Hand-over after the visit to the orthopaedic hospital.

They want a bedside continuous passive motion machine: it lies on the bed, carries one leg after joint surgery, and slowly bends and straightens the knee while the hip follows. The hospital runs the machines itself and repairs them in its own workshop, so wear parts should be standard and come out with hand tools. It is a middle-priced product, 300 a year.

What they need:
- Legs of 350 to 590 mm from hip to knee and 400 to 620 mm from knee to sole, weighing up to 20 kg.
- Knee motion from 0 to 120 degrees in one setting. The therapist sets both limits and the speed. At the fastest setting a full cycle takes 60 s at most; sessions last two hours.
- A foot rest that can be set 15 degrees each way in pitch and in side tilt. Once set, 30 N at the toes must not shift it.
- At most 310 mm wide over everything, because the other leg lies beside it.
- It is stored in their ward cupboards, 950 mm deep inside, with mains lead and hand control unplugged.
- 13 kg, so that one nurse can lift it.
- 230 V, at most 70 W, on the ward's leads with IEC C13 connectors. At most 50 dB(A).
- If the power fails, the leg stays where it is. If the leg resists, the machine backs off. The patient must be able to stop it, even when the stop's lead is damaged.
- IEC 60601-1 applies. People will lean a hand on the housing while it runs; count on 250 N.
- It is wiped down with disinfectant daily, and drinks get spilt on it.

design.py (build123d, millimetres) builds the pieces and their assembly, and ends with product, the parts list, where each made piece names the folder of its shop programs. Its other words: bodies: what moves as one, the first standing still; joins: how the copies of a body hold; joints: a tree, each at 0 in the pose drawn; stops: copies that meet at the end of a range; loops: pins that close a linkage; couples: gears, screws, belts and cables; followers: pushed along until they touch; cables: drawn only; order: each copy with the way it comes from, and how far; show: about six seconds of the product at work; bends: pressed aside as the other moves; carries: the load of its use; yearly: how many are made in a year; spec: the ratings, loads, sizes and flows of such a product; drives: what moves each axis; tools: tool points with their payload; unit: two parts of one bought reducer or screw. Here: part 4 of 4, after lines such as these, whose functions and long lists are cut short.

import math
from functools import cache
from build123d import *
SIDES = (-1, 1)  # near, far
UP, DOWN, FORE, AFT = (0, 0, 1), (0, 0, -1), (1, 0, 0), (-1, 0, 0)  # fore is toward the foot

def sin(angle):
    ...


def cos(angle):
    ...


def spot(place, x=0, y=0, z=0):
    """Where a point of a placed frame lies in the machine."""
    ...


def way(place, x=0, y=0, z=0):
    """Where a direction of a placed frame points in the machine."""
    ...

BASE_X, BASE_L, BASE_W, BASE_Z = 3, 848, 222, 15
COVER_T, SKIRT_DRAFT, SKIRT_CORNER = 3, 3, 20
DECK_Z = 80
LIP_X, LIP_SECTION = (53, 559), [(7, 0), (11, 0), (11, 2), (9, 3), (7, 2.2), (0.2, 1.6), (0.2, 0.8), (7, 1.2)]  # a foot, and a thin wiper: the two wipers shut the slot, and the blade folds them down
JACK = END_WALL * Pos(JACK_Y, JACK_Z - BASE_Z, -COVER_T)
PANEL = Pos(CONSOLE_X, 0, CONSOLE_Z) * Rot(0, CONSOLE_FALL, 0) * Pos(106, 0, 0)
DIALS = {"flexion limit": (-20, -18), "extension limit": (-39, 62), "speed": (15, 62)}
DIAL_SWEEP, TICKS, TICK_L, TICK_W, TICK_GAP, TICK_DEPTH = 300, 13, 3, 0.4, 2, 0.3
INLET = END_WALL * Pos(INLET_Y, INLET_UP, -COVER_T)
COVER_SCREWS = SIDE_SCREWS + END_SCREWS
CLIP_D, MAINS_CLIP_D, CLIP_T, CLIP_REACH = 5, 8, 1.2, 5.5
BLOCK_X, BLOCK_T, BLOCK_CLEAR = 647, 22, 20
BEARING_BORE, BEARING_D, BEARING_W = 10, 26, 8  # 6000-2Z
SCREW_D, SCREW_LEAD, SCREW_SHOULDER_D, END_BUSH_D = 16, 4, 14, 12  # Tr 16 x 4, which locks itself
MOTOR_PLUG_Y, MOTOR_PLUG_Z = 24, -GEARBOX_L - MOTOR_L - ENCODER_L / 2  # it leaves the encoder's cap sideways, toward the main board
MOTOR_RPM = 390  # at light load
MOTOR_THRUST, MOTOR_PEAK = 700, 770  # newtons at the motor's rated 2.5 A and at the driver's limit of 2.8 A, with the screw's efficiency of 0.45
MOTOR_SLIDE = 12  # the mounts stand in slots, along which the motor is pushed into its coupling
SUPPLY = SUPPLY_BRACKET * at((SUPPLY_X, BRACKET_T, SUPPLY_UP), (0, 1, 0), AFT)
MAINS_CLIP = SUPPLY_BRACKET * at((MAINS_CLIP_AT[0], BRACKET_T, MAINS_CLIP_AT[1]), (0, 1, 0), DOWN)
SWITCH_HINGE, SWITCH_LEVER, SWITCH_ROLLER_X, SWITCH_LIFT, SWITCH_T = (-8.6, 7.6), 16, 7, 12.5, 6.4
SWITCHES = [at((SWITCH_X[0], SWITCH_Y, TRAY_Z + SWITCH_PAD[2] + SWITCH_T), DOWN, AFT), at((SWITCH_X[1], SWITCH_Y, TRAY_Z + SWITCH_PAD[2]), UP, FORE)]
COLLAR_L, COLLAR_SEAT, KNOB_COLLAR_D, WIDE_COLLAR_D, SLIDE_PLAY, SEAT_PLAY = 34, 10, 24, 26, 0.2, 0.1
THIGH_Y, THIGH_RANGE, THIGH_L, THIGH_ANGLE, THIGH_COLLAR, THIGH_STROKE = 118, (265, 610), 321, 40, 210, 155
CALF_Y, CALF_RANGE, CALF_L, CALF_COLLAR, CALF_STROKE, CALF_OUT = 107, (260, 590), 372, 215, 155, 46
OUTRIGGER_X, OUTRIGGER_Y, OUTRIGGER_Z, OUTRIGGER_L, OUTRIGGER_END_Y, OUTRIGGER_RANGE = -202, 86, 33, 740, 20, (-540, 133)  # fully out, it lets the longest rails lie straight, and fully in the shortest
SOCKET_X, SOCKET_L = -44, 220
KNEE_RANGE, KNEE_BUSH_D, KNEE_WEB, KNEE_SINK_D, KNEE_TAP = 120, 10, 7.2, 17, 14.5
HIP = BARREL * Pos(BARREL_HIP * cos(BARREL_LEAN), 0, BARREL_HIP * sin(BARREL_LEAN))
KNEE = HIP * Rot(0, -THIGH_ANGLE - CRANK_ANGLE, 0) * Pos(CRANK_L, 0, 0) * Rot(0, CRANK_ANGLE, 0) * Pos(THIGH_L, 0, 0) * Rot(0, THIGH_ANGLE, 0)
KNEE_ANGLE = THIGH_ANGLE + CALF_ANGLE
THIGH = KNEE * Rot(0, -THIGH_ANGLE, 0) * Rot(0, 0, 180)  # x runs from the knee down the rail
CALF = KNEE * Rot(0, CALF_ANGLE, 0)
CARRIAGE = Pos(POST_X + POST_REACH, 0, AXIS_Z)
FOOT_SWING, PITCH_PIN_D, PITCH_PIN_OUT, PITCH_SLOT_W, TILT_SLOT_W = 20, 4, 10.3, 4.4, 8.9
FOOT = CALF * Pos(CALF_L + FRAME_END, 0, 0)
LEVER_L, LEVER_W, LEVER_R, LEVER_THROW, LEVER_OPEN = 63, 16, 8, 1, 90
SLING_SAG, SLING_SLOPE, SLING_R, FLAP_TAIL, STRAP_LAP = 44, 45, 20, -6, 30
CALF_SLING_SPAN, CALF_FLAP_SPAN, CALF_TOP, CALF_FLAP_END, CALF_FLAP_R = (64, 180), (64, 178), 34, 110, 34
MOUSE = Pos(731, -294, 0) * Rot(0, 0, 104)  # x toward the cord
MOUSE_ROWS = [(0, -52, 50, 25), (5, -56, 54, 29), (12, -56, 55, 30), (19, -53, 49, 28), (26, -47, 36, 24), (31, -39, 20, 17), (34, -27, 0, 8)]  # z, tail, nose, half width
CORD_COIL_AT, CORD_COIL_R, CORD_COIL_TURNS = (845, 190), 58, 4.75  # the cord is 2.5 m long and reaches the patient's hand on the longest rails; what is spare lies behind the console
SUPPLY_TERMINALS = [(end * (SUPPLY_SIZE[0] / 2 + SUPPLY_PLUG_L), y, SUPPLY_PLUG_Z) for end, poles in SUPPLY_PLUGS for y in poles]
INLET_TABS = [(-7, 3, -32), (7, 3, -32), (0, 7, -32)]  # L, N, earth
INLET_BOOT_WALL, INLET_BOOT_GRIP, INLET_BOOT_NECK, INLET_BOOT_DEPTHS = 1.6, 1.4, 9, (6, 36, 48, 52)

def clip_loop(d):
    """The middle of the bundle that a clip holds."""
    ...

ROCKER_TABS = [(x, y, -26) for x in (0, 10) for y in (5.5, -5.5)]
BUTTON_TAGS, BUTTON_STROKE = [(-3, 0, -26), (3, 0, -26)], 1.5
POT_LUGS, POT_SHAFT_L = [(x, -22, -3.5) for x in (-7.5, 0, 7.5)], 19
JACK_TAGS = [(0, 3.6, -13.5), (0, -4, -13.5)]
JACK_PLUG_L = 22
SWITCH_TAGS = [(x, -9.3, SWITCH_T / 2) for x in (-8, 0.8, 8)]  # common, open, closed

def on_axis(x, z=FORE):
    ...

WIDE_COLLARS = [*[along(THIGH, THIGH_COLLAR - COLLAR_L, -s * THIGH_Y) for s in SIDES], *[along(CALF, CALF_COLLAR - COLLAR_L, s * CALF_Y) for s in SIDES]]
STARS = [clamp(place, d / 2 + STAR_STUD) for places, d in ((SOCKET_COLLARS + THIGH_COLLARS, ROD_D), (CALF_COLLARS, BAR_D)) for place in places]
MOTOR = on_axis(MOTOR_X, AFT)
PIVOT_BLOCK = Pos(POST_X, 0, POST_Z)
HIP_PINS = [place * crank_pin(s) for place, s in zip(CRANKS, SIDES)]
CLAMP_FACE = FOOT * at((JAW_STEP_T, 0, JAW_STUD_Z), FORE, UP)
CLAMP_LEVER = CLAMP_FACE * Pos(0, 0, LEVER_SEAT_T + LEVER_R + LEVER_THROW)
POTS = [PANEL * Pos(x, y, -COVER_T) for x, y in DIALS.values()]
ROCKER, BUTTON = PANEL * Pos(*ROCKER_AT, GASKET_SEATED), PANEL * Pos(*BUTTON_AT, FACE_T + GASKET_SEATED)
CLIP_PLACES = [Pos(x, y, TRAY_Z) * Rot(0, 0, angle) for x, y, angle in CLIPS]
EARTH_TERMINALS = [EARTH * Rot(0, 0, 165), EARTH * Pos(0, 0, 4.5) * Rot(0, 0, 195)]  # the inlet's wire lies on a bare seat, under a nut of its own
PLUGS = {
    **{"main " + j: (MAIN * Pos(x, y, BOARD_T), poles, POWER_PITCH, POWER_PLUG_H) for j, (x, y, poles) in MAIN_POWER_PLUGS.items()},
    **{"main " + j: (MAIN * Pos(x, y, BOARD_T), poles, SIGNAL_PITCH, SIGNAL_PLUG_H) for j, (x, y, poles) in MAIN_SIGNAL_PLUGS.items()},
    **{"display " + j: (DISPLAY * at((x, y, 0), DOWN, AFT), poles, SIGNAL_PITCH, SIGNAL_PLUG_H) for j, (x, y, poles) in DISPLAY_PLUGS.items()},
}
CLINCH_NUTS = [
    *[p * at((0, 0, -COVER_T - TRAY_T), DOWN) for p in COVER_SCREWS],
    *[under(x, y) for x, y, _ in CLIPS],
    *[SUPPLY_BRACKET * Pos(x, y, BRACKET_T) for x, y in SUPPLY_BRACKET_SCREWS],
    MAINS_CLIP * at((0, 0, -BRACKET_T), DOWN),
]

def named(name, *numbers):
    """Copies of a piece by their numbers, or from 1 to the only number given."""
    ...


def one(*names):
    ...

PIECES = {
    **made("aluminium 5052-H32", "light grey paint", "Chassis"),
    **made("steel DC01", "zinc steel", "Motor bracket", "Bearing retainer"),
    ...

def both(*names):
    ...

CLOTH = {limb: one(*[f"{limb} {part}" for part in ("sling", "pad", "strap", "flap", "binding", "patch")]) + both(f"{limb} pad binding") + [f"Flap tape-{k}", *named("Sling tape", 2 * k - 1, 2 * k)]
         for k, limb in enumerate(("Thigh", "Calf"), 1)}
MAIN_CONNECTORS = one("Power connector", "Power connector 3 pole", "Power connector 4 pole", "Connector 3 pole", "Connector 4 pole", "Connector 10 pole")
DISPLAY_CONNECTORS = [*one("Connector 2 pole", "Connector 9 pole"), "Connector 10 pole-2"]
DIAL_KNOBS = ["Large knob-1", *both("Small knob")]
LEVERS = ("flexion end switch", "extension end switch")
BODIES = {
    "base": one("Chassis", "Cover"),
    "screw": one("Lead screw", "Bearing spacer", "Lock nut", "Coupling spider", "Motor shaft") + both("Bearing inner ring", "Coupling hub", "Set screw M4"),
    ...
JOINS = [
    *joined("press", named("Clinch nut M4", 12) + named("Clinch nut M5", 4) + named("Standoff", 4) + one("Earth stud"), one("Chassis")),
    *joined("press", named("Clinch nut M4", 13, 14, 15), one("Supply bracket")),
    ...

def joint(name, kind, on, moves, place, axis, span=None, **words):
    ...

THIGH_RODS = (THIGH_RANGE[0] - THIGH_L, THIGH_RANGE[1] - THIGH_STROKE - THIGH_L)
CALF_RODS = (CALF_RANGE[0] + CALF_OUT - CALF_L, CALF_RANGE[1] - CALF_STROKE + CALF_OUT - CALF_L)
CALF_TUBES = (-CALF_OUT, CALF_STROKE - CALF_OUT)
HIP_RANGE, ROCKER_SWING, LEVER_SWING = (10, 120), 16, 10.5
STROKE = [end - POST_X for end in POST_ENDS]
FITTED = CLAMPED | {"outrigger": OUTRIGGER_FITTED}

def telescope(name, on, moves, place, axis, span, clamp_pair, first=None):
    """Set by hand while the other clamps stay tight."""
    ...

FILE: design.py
# Fitting: the rails are set to the leg, and the outrigger so that the knee is straight at the carriage's far end (131 with the shortest rails, -35 as drawn, -540 with the longest).
# One stroke then bends the knee from 0 to 120 degrees with the rails as drawn or shorter. Longer rails take less in one stroke, and reach 120 with the outrigger further in.
# For that the calf's rails are set at most 40 shorter than the thigh's, which keeps the heel off the deck, and on rails over 500 the extension dial is turned in, which keeps it off the console.
# The two limit dials set the carriage's turning points. They are turned up, with the leg on, until the scale on the knee hub reads the prescribed angles.
JOINTS = [
    joint("carriage", "slide", "base", "carriage", CARRIAGE, FORE, STROKE, after=FITTED),
    joint("screw", "hinge", "base", "screw", on_axis(BLOCK_X + BEARING_W), FORE),
    telescope("outrigger", "base", "outrigger", Pos(SOCKET_X, 0, OUTRIGGER_Z), FORE, OUTRIGGER_RANGE, one("Star knob stud", "Outrigger tube"), {"carriage": -150, "thigh length": THIGH_RODS[1], "calf length": CALF_RODS[1]}),
    joint("hip", "hinge", "outrigger", "thigh cranks", HIP, (0, -1, 0), [a - THIGH_ANGLE for a in HIP_RANGE]),
    telescope("thigh length", "thigh cranks", "right thigh middle", THIGH * Pos(THIGH_COLLAR, 0, 0), way(THIGH, -1), THIGH_RODS, ["Star knob stud-3", "Right thigh crank-1"]),
    telescope("thigh extension", "right thigh middle", "thigh", THIGH * Pos(THIGH_COLLAR - COLLAR_L, 0, 0), way(THIGH, -1), (0, THIGH_STROKE), one("Set screw M5", "Thigh middle tube")),
    telescope("left thigh extension", "thigh", "left thigh middle", WIDE_COLLARS[1], way(THIGH, 1), (0, THIGH_STROKE), ["Set screw M5-2", "Thigh middle tube-2"], {"thigh extension": THIGH_STROKE}),
    joint("knee", "hinge", "thigh", "calf", KNEE, (0, 1, 0), (-KNEE_ANGLE, KNEE_RANGE - KNEE_ANGLE)),
    telescope("calf extension", "calf", "right calf middle", CALF * Pos(CALF_COLLAR - COLLAR_L, 0, 0), way(CALF, 1), CALF_TUBES, ["Collar screw-1", "Calf middle tube-1"]),
    telescope("calf length", "right calf middle", "foot frame", CALF * Pos(CALF_COLLAR + CALF_OUT, 0, 0), way(CALF, 1), CALF_RODS, ["Star knob stud-5", "Foot frame-1"]),
    telescope("left calf extension", "calf", "left calf middle", WIDE_COLLARS[3], way(CALF, 1), CALF_TUBES, ["Collar screw-2", "Calf middle tube-2"], {"calf extension": CALF_TUBES[1]}),
    joint("foot pitch", "hinge", "foot frame", "foot clamp", FOOT, (0, 1, 0), (-FOOT_SWING, FOOT_SWING), holds_by=one("Rear jaw", "Foot frame"), after={"foot lever": LEVER_OPEN}),
    joint("foot tilt", "hinge", "foot clamp", "foot plate", CLAMP_FACE, way(FOOT, 1), (-FOOT_SWING, FOOT_SWING), holds_by=one("Foot plate", "Friction disc"), after={"foot lever": LEVER_OPEN}),
    joint("foot lever", "hinge", "foot plate", "foot lever", CLAMP_LEVER, (0, 1, 0), (0, LEVER_OPEN), holds_by=one("Clamp lever", "Lever seat")),
    *[joint(dial, "hinge", "base", dial, place, way(PANEL, z=-1), (-DIAL_SWEEP / 2, DIAL_SWEEP / 2), holds_by=[f"Potentiometer shaft-{k + 1}", f"Potentiometer-{k + 1}"]) for k, (dial, place) in enumerate(zip(DIALS, POTS))],
    *[joint(lever, "hinge", "base", lever, place * Pos(*SWITCH_HINGE, SWITCH_T / 2), way(place, z=-1), (0, LEVER_SWING)) for lever, place in zip(LEVERS, SWITCHES)],
    joint("mains", "hinge", "base", "rocker", ROCKER * Pos(0, 0, 1.1), (0, 1, 0), (0, ROCKER_SWING), holds_by=one("Mains switch rocker", "Mains switch")),
    joint("reset", "slide", "base", "reset key", BUTTON, way(PANEL, z=-1), (0, BUTTON_STROKE), holds_by=one("Reset button cap", "Reset button")),  # the unit's own spring returns it
]


def put(copies, direction, travel):
    return {"put": copies if isinstance(copies, list) else [copies], "from": list(direction), "travel": travel}


def group(name, first, *steps):
    return {"group": name, "steps": [{"put": first if isinstance(first, list) else [first]}, *steps]}


def outward(place):
    return way(place, z=1)


def each(copies, places, travel, sign=1):
    """One step a copy, each along the z of its place."""
    return [put(copy, way(place, z=sign), travel) for copy, place in zip(copies, places)]


def star_knobs(*numbers):
    return [put([f"Star knob-{k}", f"Star knob stud-{k}"], outward(STARS[k - 1]), 20) for k in numbers]


def sewn_cradle(limb, frame, *more):
    """Sewn together aside, then wrapped round the rails."""
    sling, pad, strap, flap, binding, oval, near_edge, far_edge, tape, *laps = CLOTH[limb]
    steps = [put(copy, outward(frame), 70) for copy in (pad, near_edge, far_edge, strap, tape, flap, binding, oval, *more)]
    return [group(limb + " cradle", sling, put(laps, way(frame, 1), 130), *steps), {"put": [f"@{limb} cradle"], "in_place": "wound"}]


ACROSS = [(0, s, 0) for s in SIDES]
CRANK_COPIES = one("Right thigh crank", "Left thigh crank")
PANEL_UP, PANEL_DOWN = way(PANEL, z=1), way(PANEL, z=-1)
TO_HIP, TO_FOOT, TO_HEEL, TO_ANKLE = way(THIGH, 1), way(CALF, 1), way(FOOT, 1), way(FOOT, -1)

ORDER = [
    {"put": one("Chassis")},
    *each(named("Clinch nut M4", 12), CLINCH_NUTS, 10),
    put(named("Clinch nut M5", 4), UP, 10),
    put(named("Standoff", 4) + one("Earth stud"), DOWN, 20),
    *[put([f"Rubber foot-{k}", f"Foot washer-{k}"], DOWN, 10) for k in range(1, 5)],
    put(named("Foot screw", 4), DOWN, 25),
    put(both("Switch pad") + named("Cable clip", 4), UP, 10),
    *[put([f"End switch-{k}", f"End switch lever-{k}"], UP, 12) for k in (1, 2)],
    put(named("Switch screw", 4) + named("Screw M4x8", 9, 10, 11, 12), UP, 25),
    put(named("Nut M2", 4), DOWN, 10),
    *[step for k in (1, 2) for step in (
        group(f"socket {k}", f"Socket tube-{k}", put(f"Socket bracket-{2 * k - 1}", FORE, 130), put(f"Socket bracket-{2 * k}", FORE, 40), put(f"Knob collar-{k}", AFT, 20)),
        put(f"@socket {k}", UP, 40))],
    put(both("Outrigger stop"), UP, 25),
    put(named("Bracket screw", 8) + named("Bracket screw", 11, 12, 13, 14), DOWN, 10),
    group("bearing block", "Bearing block-1", put("Support dowel-2", DOWN, 10),
          put(["Bearing outer ring-2", "Bearing inner ring-2"], AFT, 25), put(["Bearing outer ring-1", "Bearing inner ring-1"], AFT, 15),
          put("Bearing retainer-1", AFT, 10), put(named("Screw M4x8", 4), AFT, 15)),
    group("end support", "End support-1", put("Support dowel-1", DOWN, 10), put("End bush-1", FORE, 15)),
    group("motor", "Motor bracket-1",
          put(one("Gearbox", "Motor", "Motor shaft"), FORE, 110), put(named("Screw M4x8", 5, 6, 7, 8), AFT, 15),
          *[put([f"Mount rubber-{k}", f"Mount plate-{k}", f"Mount plate-{k + 4}"], DOWN, 15) for k in range(1, 5)],
          put(named("Nut M4", 5, 6, 7, 8), UP, 15)),
    group("post", "Post-1", put("Post foot-1", FORE, 30)),
    group("drive", "Carriage-1",
          put(named("Guide bush", 1, 2), AFT, 15), put(named("Guide bush", 3, 4), FORE, 15),
          put("@post", UP, 10), put(named("Post screw", 4), UP, 25),
          put(one("Lead screw", "Lead nut"), FORE, 520), put(named("Nut screw", 4), FORE, 25),
          put(both("Guide rod"), FORE, 520),
          put("@bearing block", FORE, 55), put(both("Long rod screw"), FORE, 30), put("Bearing spacer-1", FORE, 35), put("Lock nut-1", FORE, 25),
          put("@end support", AFT, 20), put(both("Short rod screw"), AFT, 25),
          put([*both("Coupling hub"), "Coupling spider-1"], FORE, 20), put("Set screw M4-1", UP, 15)),
    put("@drive", UP, 60),
    put(named("Support screw", 4), DOWN, 20),
    put(both("Floor sill"), UP, 20),
    {"put": ["@motor"], "path": [[MOTOR_SLIDE, 0, 0], [0, 0, 60]]},  # it stands on its mounts and finds its line from the coupling before the nuts are tightened
    put("Set screw M4-2", UP, 15), put(named("Nut M4", 4), DOWN, 20),
    put(both("Deck rail"), UP, 35), put(named("Screw M4x8", 14, 15, 16, 17), UP, 25),
    put("Mains inlet-1", outward(INLET), 40),
    put(both("Inlet screw"), outward(INLET), 20),
    put(named("Nut M3", 5, 6), way(INLET, z=-1), 12),
    put("Inlet boot-1", way(INLET, z=-1), 30),
    group("supply", "Supply bracket-1",
          *each(named("Clinch nut M4", 13, 14, 15), CLINCH_NUTS[12:], 10), put(one("Power supply", "Mains clip"), ACROSS[0], 10),
          put("Screw M4x8-13", ACROSS[0], 15), put(named("Supply screw", 4), ACROSS[1], 10)),
    put("@supply", UP, 60),
    put(named("Bracket screw", 9, 10), DOWN, 10),
    group("main board", "Main board-1", put(MAIN_CONNECTORS, UP, 10)),
    put("@main board", UP, 30),
    put(named("Board screw", 4), UP, 20),
    *[put(copy, UP, 15) for copy in ("Earth terminal-1", "Lock washer-1", "Nut M4-9", "Earth terminal-2", "Nut M4-10")],
    group("display board", "Display board-1", put(DISPLAY_CONNECTORS, PANEL_DOWN, 10)),
    group("cover", "Cover-1",
          put(named("Display screw", 4), PANEL_UP, 20), put(named("Display spacer", 4), PANEL_DOWN, 15),
          put("@display board", PANEL_DOWN, 15), put(named("Nut M3", 4), PANEL_DOWN, 15),
          put("Panel-1", PANEL_UP, 10), put("Panel film-1", PANEL_UP, 10),
          *[put([f"Potentiometer-{k}", f"Potentiometer shaft-{k}"], PANEL_DOWN, 25) for k in (1, 2, 3)],
          put(named("Potentiometer gasket", 3), PANEL_UP, 20), put(named("Potentiometer nut", 3), PANEL_UP, 20), put(DIAL_KNOBS, PANEL_UP, 20), put(named("Set screw M4", 3, 4, 5), (0, 1, 0), 25),
          put(one("Mains switch", "Mains switch rocker", "Mains switch gasket"), PANEL_UP, 30),
          put(one("Reset button", "Reset button cap", "Reset button gasket"), PANEL_UP, 30), put("Reset button nut-1", PANEL_DOWN, 25),
          put("Jack socket-1", way(JACK, z=-1), 10), put("Jack socket nut-1", outward(JACK), 10)),
    {"put": ["@cover"], "turn": {"at": [BASE_X + COVER_T, 0, OUTRIGGER_Z], "axis": [0, -1, 0], "angle": 8}, "path": [[-60, 0, 0], [0, 0, 110]]},  # hooked over the sockets and swung down

    *each(named("Cover screw", 8), COVER_SCREWS, 12),
    *[put(f"Slot lip-{k + 1}", (0, s, 1), 15) for k, s in enumerate(SIDES)],
    put(both("Nose seal"), (-1, 0, 1), 15),
    group("post block", "Post block-1", put(both("Post dowel"), UP, 10)),
    put("@post block", UP, 10), put(both("Blade screw"), UP, 20), put("Post bush-1", UP, 15),
    group("outrigger", "Hip barrel-1",
          put("Hip sleeve-1", ACROSS[0], 115),
          *[put(f"Hip bush-{k}", side, 15) for k, side in enumerate(ACROSS, 1)], put("Hip tie-1", ACROSS[0], 150),
          *[put([f"Hip collar-{k}", f"Outrigger tube-{k}"], side, 50) for k, side in enumerate(ACROSS, 1)],
          put(both("Barrel pin"), AFT, 40), put(one("Hip foot", "Hip foot stud"), DOWN, 20)),
    put("@outrigger", AFT, 610),
    *star_knobs(1, 2),
    *[group(f"calf rail {k}", f"Calf outer tube-{k}",
            put(f"Inner hub-{k}", way(CALF, -1), 10), put(f"Wide collar-{k + 2}", TO_FOOT, 15)) for k in (1, 2)],
    *[group(f"calf slider {k}", f"Calf middle tube-{k}", put(f"Calf collar-{k}", TO_FOOT, 15)) for k in (1, 2)],
    group("calf", "Foot frame-1",
          put("Brace-1", way(CALF, z=-1), 15), put(both("Brace gusset"), TO_FOOT, 10), put(both("Front gusset"), way(CALF, -1), 10), put("Pitch pin-1", TO_FOOT, 20),
          put(["@calf slider 1"], way(CALF, -1), 170), put(["@calf slider 2"], way(CALF, -1), 170), *star_knobs(5, 6),
          put(["@calf rail 1"], way(CALF, -1), 160), put(["@calf rail 2"], way(CALF, -1), 160), put(both("Collar screw"), way(CALF, z=-1), 10)),
    put("@calf", UP, 20),
    put("Post bush-2", UP, 10), put("Post cap-1", UP, 10), put(named("Cap screw", 4), UP, 25),
    *[step for k, side in enumerate(ACROSS, 1) for step in (
        group(f"thigh slider {k}", f"Thigh middle tube-{k}", put(f"Knob collar-{k + 2}", TO_HIP, 15)),
        group(f"thigh rail {k}", f"Thigh outer tube-{k}",
              put(f"Outer hub-{k}", way(THIGH, -1), 10), put(f"Wide collar-{k}", TO_HIP, 15),
              put([f"Knee bush-{k}", *named("Stop pin", k, k + 2)], [-v for v in side], 20),
              put(f"@thigh slider {k}", TO_HIP, 195), put(f"Set screw M5-{k}", way(THIGH, z=-1), 10),
              put(CRANK_COPIES[k - 1], TO_HIP, 175), *star_knobs(k + 2)),
        put(f"@thigh rail {k}", side, 60),
        put(f"Cross pin-{k}", way(HIP_PINS[k - 1], z=-1), 25),
        put(f"Knee washer-{k}", side, 15), put(f"Knee screw-{k}", side, 35), put(f"Hub disc-{k}", side, 5))],
    group("boot", "Boot sole-1",
          put("Sole tape-1", TO_HEEL, 10), put("Sole binding-1", TO_ANKLE, 10), put("Boot-1", TO_ANKLE, 20),
          *[put(f"{name}-{k}", side, 10) for k, side in enumerate(ACROSS, 1) for name in ("Wing binding", "Wing patch", "Strap tape")], put("Instep strap-1", TO_ANKLE, 60)),
    group("foot", "Foot plate-1",
          put("Foot stud-1", TO_ANKLE, 45), put("@boot", TO_ANKLE, 20), {"put": one("Toe strap"), "in_place": "wound"}, put("Strap tape-3", way(FOOT, z=1), 35)),
    put("Front jaw-1", TO_ANKLE, 10), put("Rear jaw-1", TO_HEEL, 10), put("Jaw screw-1", TO_ANKLE, 25), put("Friction disc-1", TO_ANKLE, 5),
    put("@foot", TO_ANKLE, 45),
    put("Lever seat-1", TO_HEEL, 20), put(one("Clamp lever", "Lever nut"), TO_HEEL, 20),  # the open lever is spun down the stud until it shuts with a firm push
    *sewn_cradle("Thigh", THIGH), *sewn_cradle("Calf", CALF, "Calf welt-1"),
    put("Jack plug-1", outward(JACK), 20),
    put(one("Hand switch base", "Hand switch top", "Hand switch wheel"), UP, 40),
]


def lead(place, point, x=0, y=0, z=0):
    """A terminal, and a point a little way out from it."""
    return [spot(place, *point), spot(place, point[0] + x, point[1] + y, point[2] + z)]


def pole(plug, number=None, out=10):
    """Where a wire, or the whole cable, leaves a board's plug."""
    place, poles, pitch, height = PLUGS[plug]
    return lead(place, (0 if number is None else (number - (poles + 1) / 2) * pitch, 0, height), z=out)


def cable(d, colour, start, *rest):
    """From one lead over free points to another lead."""
    points = [Vector(*p) for p in (*start, *rest[:-1], *rest[-1][::-1])]
    ways = [(b - a).normalized() for a, b in zip(points, points[1:])]
    headings = [(a + b).normalized() for a, b in zip([ways[0], *ways], [*ways, ways[-1]])]
    return {"d": d, "finish": colour + " plastic", "through": [["base", [round(v, 2) for v in p], [round(v, 3) for v in h]] for p, h in zip(points, headings)]}


def supply_lead(k):
    return lead(SUPPLY, SUPPLY_TERMINALS[k], x=math.copysign(1, SUPPLY_TERMINALS[k][0]))


def inlet_lead(k):
    """From a tab of the inlet, and out through the neck of its boot."""
    x, y = ((-0.4, 2), (2.6, 2.6), (-2.6, 5.6))[k]
    return [*lead(INLET, INLET_TABS[k], z=-1), spot(INLET, x, y, -INLET_BOOT_DEPTHS[2]), spot(INLET, x, y, -INLET_BOOT_DEPTHS[3] - 1)]


def earth_lead(k):
    return lead(EARTH_TERMINALS[k], (18.3, 0, 2.45), x=3)


def motor_lead(x):
    return lead(MOTOR, (x, MOTOR_PLUG_Y, MOTOR_PLUG_Z), y=5)


def switch_lead(k, tag):
    return lead(SWITCHES[k], SWITCH_TAGS[tag], y=-4)


def clip(place, d, u, v):
    """Through a clip, so far beside and above the middle of its loop."""
    _, y, z = clip_loop(d)
    return [spot(place, e, y + u, z + v) for e in (7, 4, -4, -7)]


def floor_clip(k, u, v=0):
    return clip(CLIP_PLACES[k], CLIP_D, u, v)


def mains_loop(core, switched):
    """Up through the clip, over, and in a slack bight beside the inlet to a tab of the mains switch."""
    x, r = 1.6 - 3.2 * switched, 3.2 * core - 1.6
    turn = [(780.5 + x, -75 + (21 + r) * cos(a), 76 + (21 + r) * sin(a)) for a in (60, 120, 180)]
    bight = [(808 + (21 - x) * cos(a), y - 1.4 * r, 62 + (21 - x) * sin(a)) for a, y in ((210, -95), (270, -93), (330, -90), (30, -84), (75, -74))]
    return [*clip(MAINS_CLIP, MAINS_CLIP_D, x, -r)[1:3], *turn, *bight, lead(ROCKER, ROCKER_TABS[2 * switched + core], z=-10)]


def cord_coil():
    """Wound from the top turn down, eight points a turn."""
    (x, y), steps = CORD_COIL_AT, round(8 * CORD_COIL_TURNS)
    return [(x + CORD_COIL_R * cos(45 * k), y + CORD_COIL_R * sin(45 * k), 1.5 + 0.4 * (steps - k)) for k in range(steps + 1)]


def across_floor(k):
    """Wire k of the end switches, from the main board and under the coupling to the near side."""
    u, v = 1.8 * (k % 2) - 0.9, 0.9 - 1.8 * (k // 2)
    return [pole("main J3", k + 1, 6), (694, 84 - 3 * u, 60 + 3 * v), (677 + 2 * u, 74 - 3 * u, 48 + 3 * v), (674 + u, 58, 25 + 1.5 * v), *floor_clip(3, -u, v), *floor_clip(2, -u, v), (674 + u, -54, 21 + v)]


# Supply rails: 230 V from the inlet (a T1A fuse in each pole) through the 2-pole mains switch to the medical power supply; chassis and supply are earthed at one stud.
#   The mains cores are 0.75 mm2, each in a sleeve of its own, and stay behind the supply's bracket, on which a clip holds them; no other wire comes there.
#   24 V, 2.7 A from the power supply to main board J1, fused 3.15 A; 5 V, 0.5 A from the regulator on the main board.
# Motor, 24 V, 2.8 A at most: bridge driver U3 -> J3 (both end switches, normally closed, each bridged by a diode so that it can back off) -> J2 -> relay K1 -> U3.
#   The red lead is on J2's pole 2, the switches' side. Plus on red runs the carriage toward the hip, against the diode of the switch at that end; plus on black likewise toward the foot.
#   Over 2 A the bridge runs at three quarters of the voltage, so that the supply gives 2.1 A at most.
# Force on the knee: thrust is read from the motor's current, calibrated in the works. A leg is heavy on the carriage only while it is lifted out of extension, where the lever is short:
#   20 kg on the longest rails take 700 N at the far end, 180 N after 170 mm and 110 N at the hip end, friction included. So the drive reverses
#   - at 60 N (21 to 32 N m in deep flexion) above the least thrust of the same stroke; nothing is learnt from earlier strokes, so this holds on the first and in new travel;
#   - at a fixed ceiling: 770 N at the far end, 480 after 30 mm, 380 after 60, 300 after 110, 245 after 170, 185 after 330 and 160 at the hip end; 160 N all through extension.
#   A resistor on the driver's reference holds it to 1 A, or 245 N. Only the monitor U4 lifts that, while the knee is being bent in the first 170 mm.
# The patient's stop: the hand switch is normally closed and carries K1's coil current, jack socket -> J7. A press, a pulled plug or a broken cord drops K1, which opens the motor's lead
#   until the reset key pulls it in again; K1 closes with the bridge off. Controller and monitor both read the loop, and know a shorted cord by the missing drop on the switch's resistor.
#   The controller stops the bridge too, and at each start tries K1 for a welded contact with a short pulse. Reset takes the carriage to the extension dial's setting.
# Second channel: the monitor reads encoder, limit dials and current for itself. It and the controller each have a transistor in K1's coil lead, which opens when its watchdog trips.
#   The monitor drops K1 at 5 mm past a dial's limit, at a tenth over a ceiling, when the encoder stands under current, when the controller falls silent, or when a dial reads outside its end resistors.
# Encoder, 5 V: J5. Its count is zeroed in the works and whenever an end switch opens, and is stored when the 24 V goes; the screw locks itself, so no homing run is needed.
# Display board, 5 V: J6 -> its J1; the three dials: its J2; reset key: its J3. The wires to the cover lie in loops, with 50 to spare when its foot end is raised 8 degrees to plug them.
CABLES = [
    *[cable(2.8, colour, inlet_lead(k), (785.5, -56 + 3.2 * k, 49), *mains_loop(k, False)) for k, colour in enumerate(("brown", "blue"))],
    *[cable(2.8, colour, supply_lead(2 - k), (778.5, -56.4 + 3.2 * k, 56 - 7 * k), *mains_loop(k, True)) for k, colour in enumerate(("brown", "blue"))],
    cable(2.4, "green", inlet_lead(2), (785, -64, 47), (776, -74, 39), (776, -79, 26), (787, -80, 19.5), earth_lead(0)),
    cable(2.4, "green", earth_lead(1), (788, -89, 25), (786, -75, 29), (783, -61, 33), supply_lead(0)),
    *[cable(2, colour, supply_lead(4 - k), (655 + 3 * k, -46, 76 - 4 * k), (664 + 3 * k, 0, 78 - 4 * k), (695 - 6 * k, 42, 70 - 3 * k), pole("main J1", 1 + 2 * k)) for k, colour in enumerate(("red", "black"))],
    *[cable(2, colour, pole("main J2", 2 - k, 6), (742, 80 + 3 * k, 61 - 3 * k), (795, 60 + 3 * k, 58 - 2 * k), (828, 46 + 2 * k, 50 - 3 * k), motor_lead(6 - 2.5 * k)) for k, colour in enumerate(("red", "black"))],
    cable(3, "grey", pole("main J5", out=8), (804, 88, 56), (826, 70, 46), (834, 48, 38), motor_lead(-3)),
    *[cable(1.6, "white", *across_floor(k), (664 + 2 * k, -63 - 2 * k, 24), (640, -67 - 2 * k, 27), (604, -68 - 2 * k, 33), (556, -70 - 2 * k, 23), *floor_clip(1, 1 - 2 * k), *floor_clip(0, 1 - 2 * k),
            (200, -65 - 2 * k, 20), (92, -65 - 2 * k, 20), (77 + 3 * k, -74 - k, 20), (64 + 12 * k, -99 + 3 * k, 20 + k), switch_lead(0, 2 - 2 * k)) for k in (0, 1)],
    *[cable(1.6, "yellow", *across_floor(k + 2), (664 + 2 * k, -65 - 2 * k, 20), (638 + 2 * k, -75 - 2 * k, 25), (634 + 3 * k, -92 - 3 * k, 20), (618 - 10 * k, -96 - 4 * k, 21), switch_lead(1, 2 - 2 * k)) for k in (0, 1)],
    cable(4, "grey", pole("main J6", out=30), (792, 38, 78), (796, 10, 80), (776, -10, 80), (752, 2, 80), (744, 30, 82), (720, 44, 86), (696, 30, 92), (684, -10, 96), (686, -56, 97), pole("display J1", out=6)),
    *[cable(1.2, colour, lead(pot * Rot(0, 0, 180), POT_LUGS[k], y=-1, z=-5), spot(pot, POT_LUGS[2 - k][0], 14, -18), spot(pot, POT_LUGS[2 - k][0], drop, -26), pole("display J2", first + k, 6))
      for pot, first, drop in zip(POTS, (4, 7, 1), (-10, -40, -80)) for k, colour in enumerate(("red", "white", "black"))],
    *[cable(1.2, "yellow", lead(BUTTON, BUTTON_TAGS[k], z=-6), (776 + 4 * k, 30, 94), (748 + 3 * k, -25, 97), pole("display J3", 2 - k, 6)) for k in (0, 1)],
    *[cable(1.2, "orange", lead(JACK, JACK_TAGS[k], z=-6), (810, 50, 91 - 5 * k), (796, 76, 88 - 3 * k), (750, 82, 88 - 3 * k), (712 + 2 * k, 86, 86 - 3 * k), (702 + 3 * k, 90, 77), (714 + 2 * k, 95, 67 + 3 * k), (760 + 3 * k, 96, 65 + 3 * k),
            pole("main J7", 3 - 2 * k, 16)) for k in (0, 1)],
    cable(3, "black", lead(JACK, (0, 0, 6 + JACK_PLUG_L), z=8), (897, 38, 70), (900, 70, 34), (902, 130, 20), *cord_coil(), (870, 118, 1.5), (878, 70, 1.5), (882, 0, 1.5), (904, -31, 1.5), (928, -37, 1.5), (939, -58, 1.5),
          (930, -90, 1.5), (906, -113, 1.5), (891, -104, 1.5), (902, -88, 3), (915, -101, 5), (888, -128, 3), (833, -160, 1.5), (781, -189, 1.5), (735, -210, 2), lead(MOUSE, (MOUSE_ROWS[1][2], 0, MOUSE_ROWS[1][0]), x=10)),
]

SPEED = MOTOR_RPM / 60 * SCREW_LEAD

product = {
    "name": "Lower limb CPM machine",
    "yearly": 300,
    "pieces": PIECES,
    "bodies": BODIES,
    "joins": JOINS,
    "joints": JOINTS,
    "loops": [{"between": ["foot frame", "carriage"], "at": spot(PIVOT_BLOCK), "axis": [0, 1, 0]}],
    "couples": [{"follows": "screw", "drive": "carriage", "ratio": -360 / SCREW_LEAD, "between": one("Lead screw", "Lead nut"), "unit": True}],
    "followers": [{"joint": lever, "between": [f"End switch lever-{k}", "Carriage-1"], "toward": -1} for k, lever in enumerate(LEVERS, 1)],
    "stops": [{"joint": "knee", "at": round(end - KNEE_ANGLE, 2), "between": one("Stop pin", "Inner hub")} for end in (0, KNEE_RANGE)]
    + [{"joint": "outrigger", "at": OUTRIGGER_RANGE[1], "between": one("Outrigger tube", "Outrigger stop")}]
    + [{"joint": name, "at": s * FOOT_SWING, "between": pair} for name, pair in (("foot pitch", one("Rear jaw", "Pitch pin")), ("foot tilt", one("Foot plate", "Jaw screw"))) for s in SIDES],
    "bends": [[lip, "Post-1"] for lip in both("Slot lip", "Nose seal")],
    "drives": [{"joint": "carriage", "by": one("Gearbox", "Motor shaft"), "rated": MOTOR_THRUST, "peak": MOTOR_PEAK, "speed": SPEED}],  # no brake: the screw locks itself
    "tools": [{"on": "Calf sling-1", "at": spot(CALF, CALF_SLING_SPAN[0], 0, -SLING_SAG), "payload_kg": 20}],  # the whole leg at one point near the knee
    "carries": [{"on": one("Thigh pad"), "newtons": 80}, {"on": one("Calf pad"), "newtons": 100}, {"on": one("Boot"), "newtons": 20}],  # 200 N in all, centred near the knee
    "cables": CABLES,
    "order": ORDER,
    "show": [
        {"move": {"mains": ROCKER_SWING, "speed": 100, **FITTED}, "seconds": 0.6},
        *[{"move": {"carriage": round(x), **FITTED}, "seconds": t} for x, t in ((STROKE[0] + 3, 2.2), (STROKE[1] - 1, 2.6), (0, 1))],
    ],
    "spec": {
        "grams": 13000, "volts": 230, "watts": 70,
        "work": [{"drive": "carriage", "by": "motor", "out": "knee", "travel": KNEE_RANGE, "newtons": 40000, "rated": MOTOR_THRUST}],  # lifts 200 N at the knee; travel with the rails as set
        "loads": [{"on": "Cover-1", "newtons": 250, "way": list(DOWN), "at": [sum(LIP_X) / 2, -20, DECK_Z]}],  # a leaning hand, IEC 60601-1
    },
}
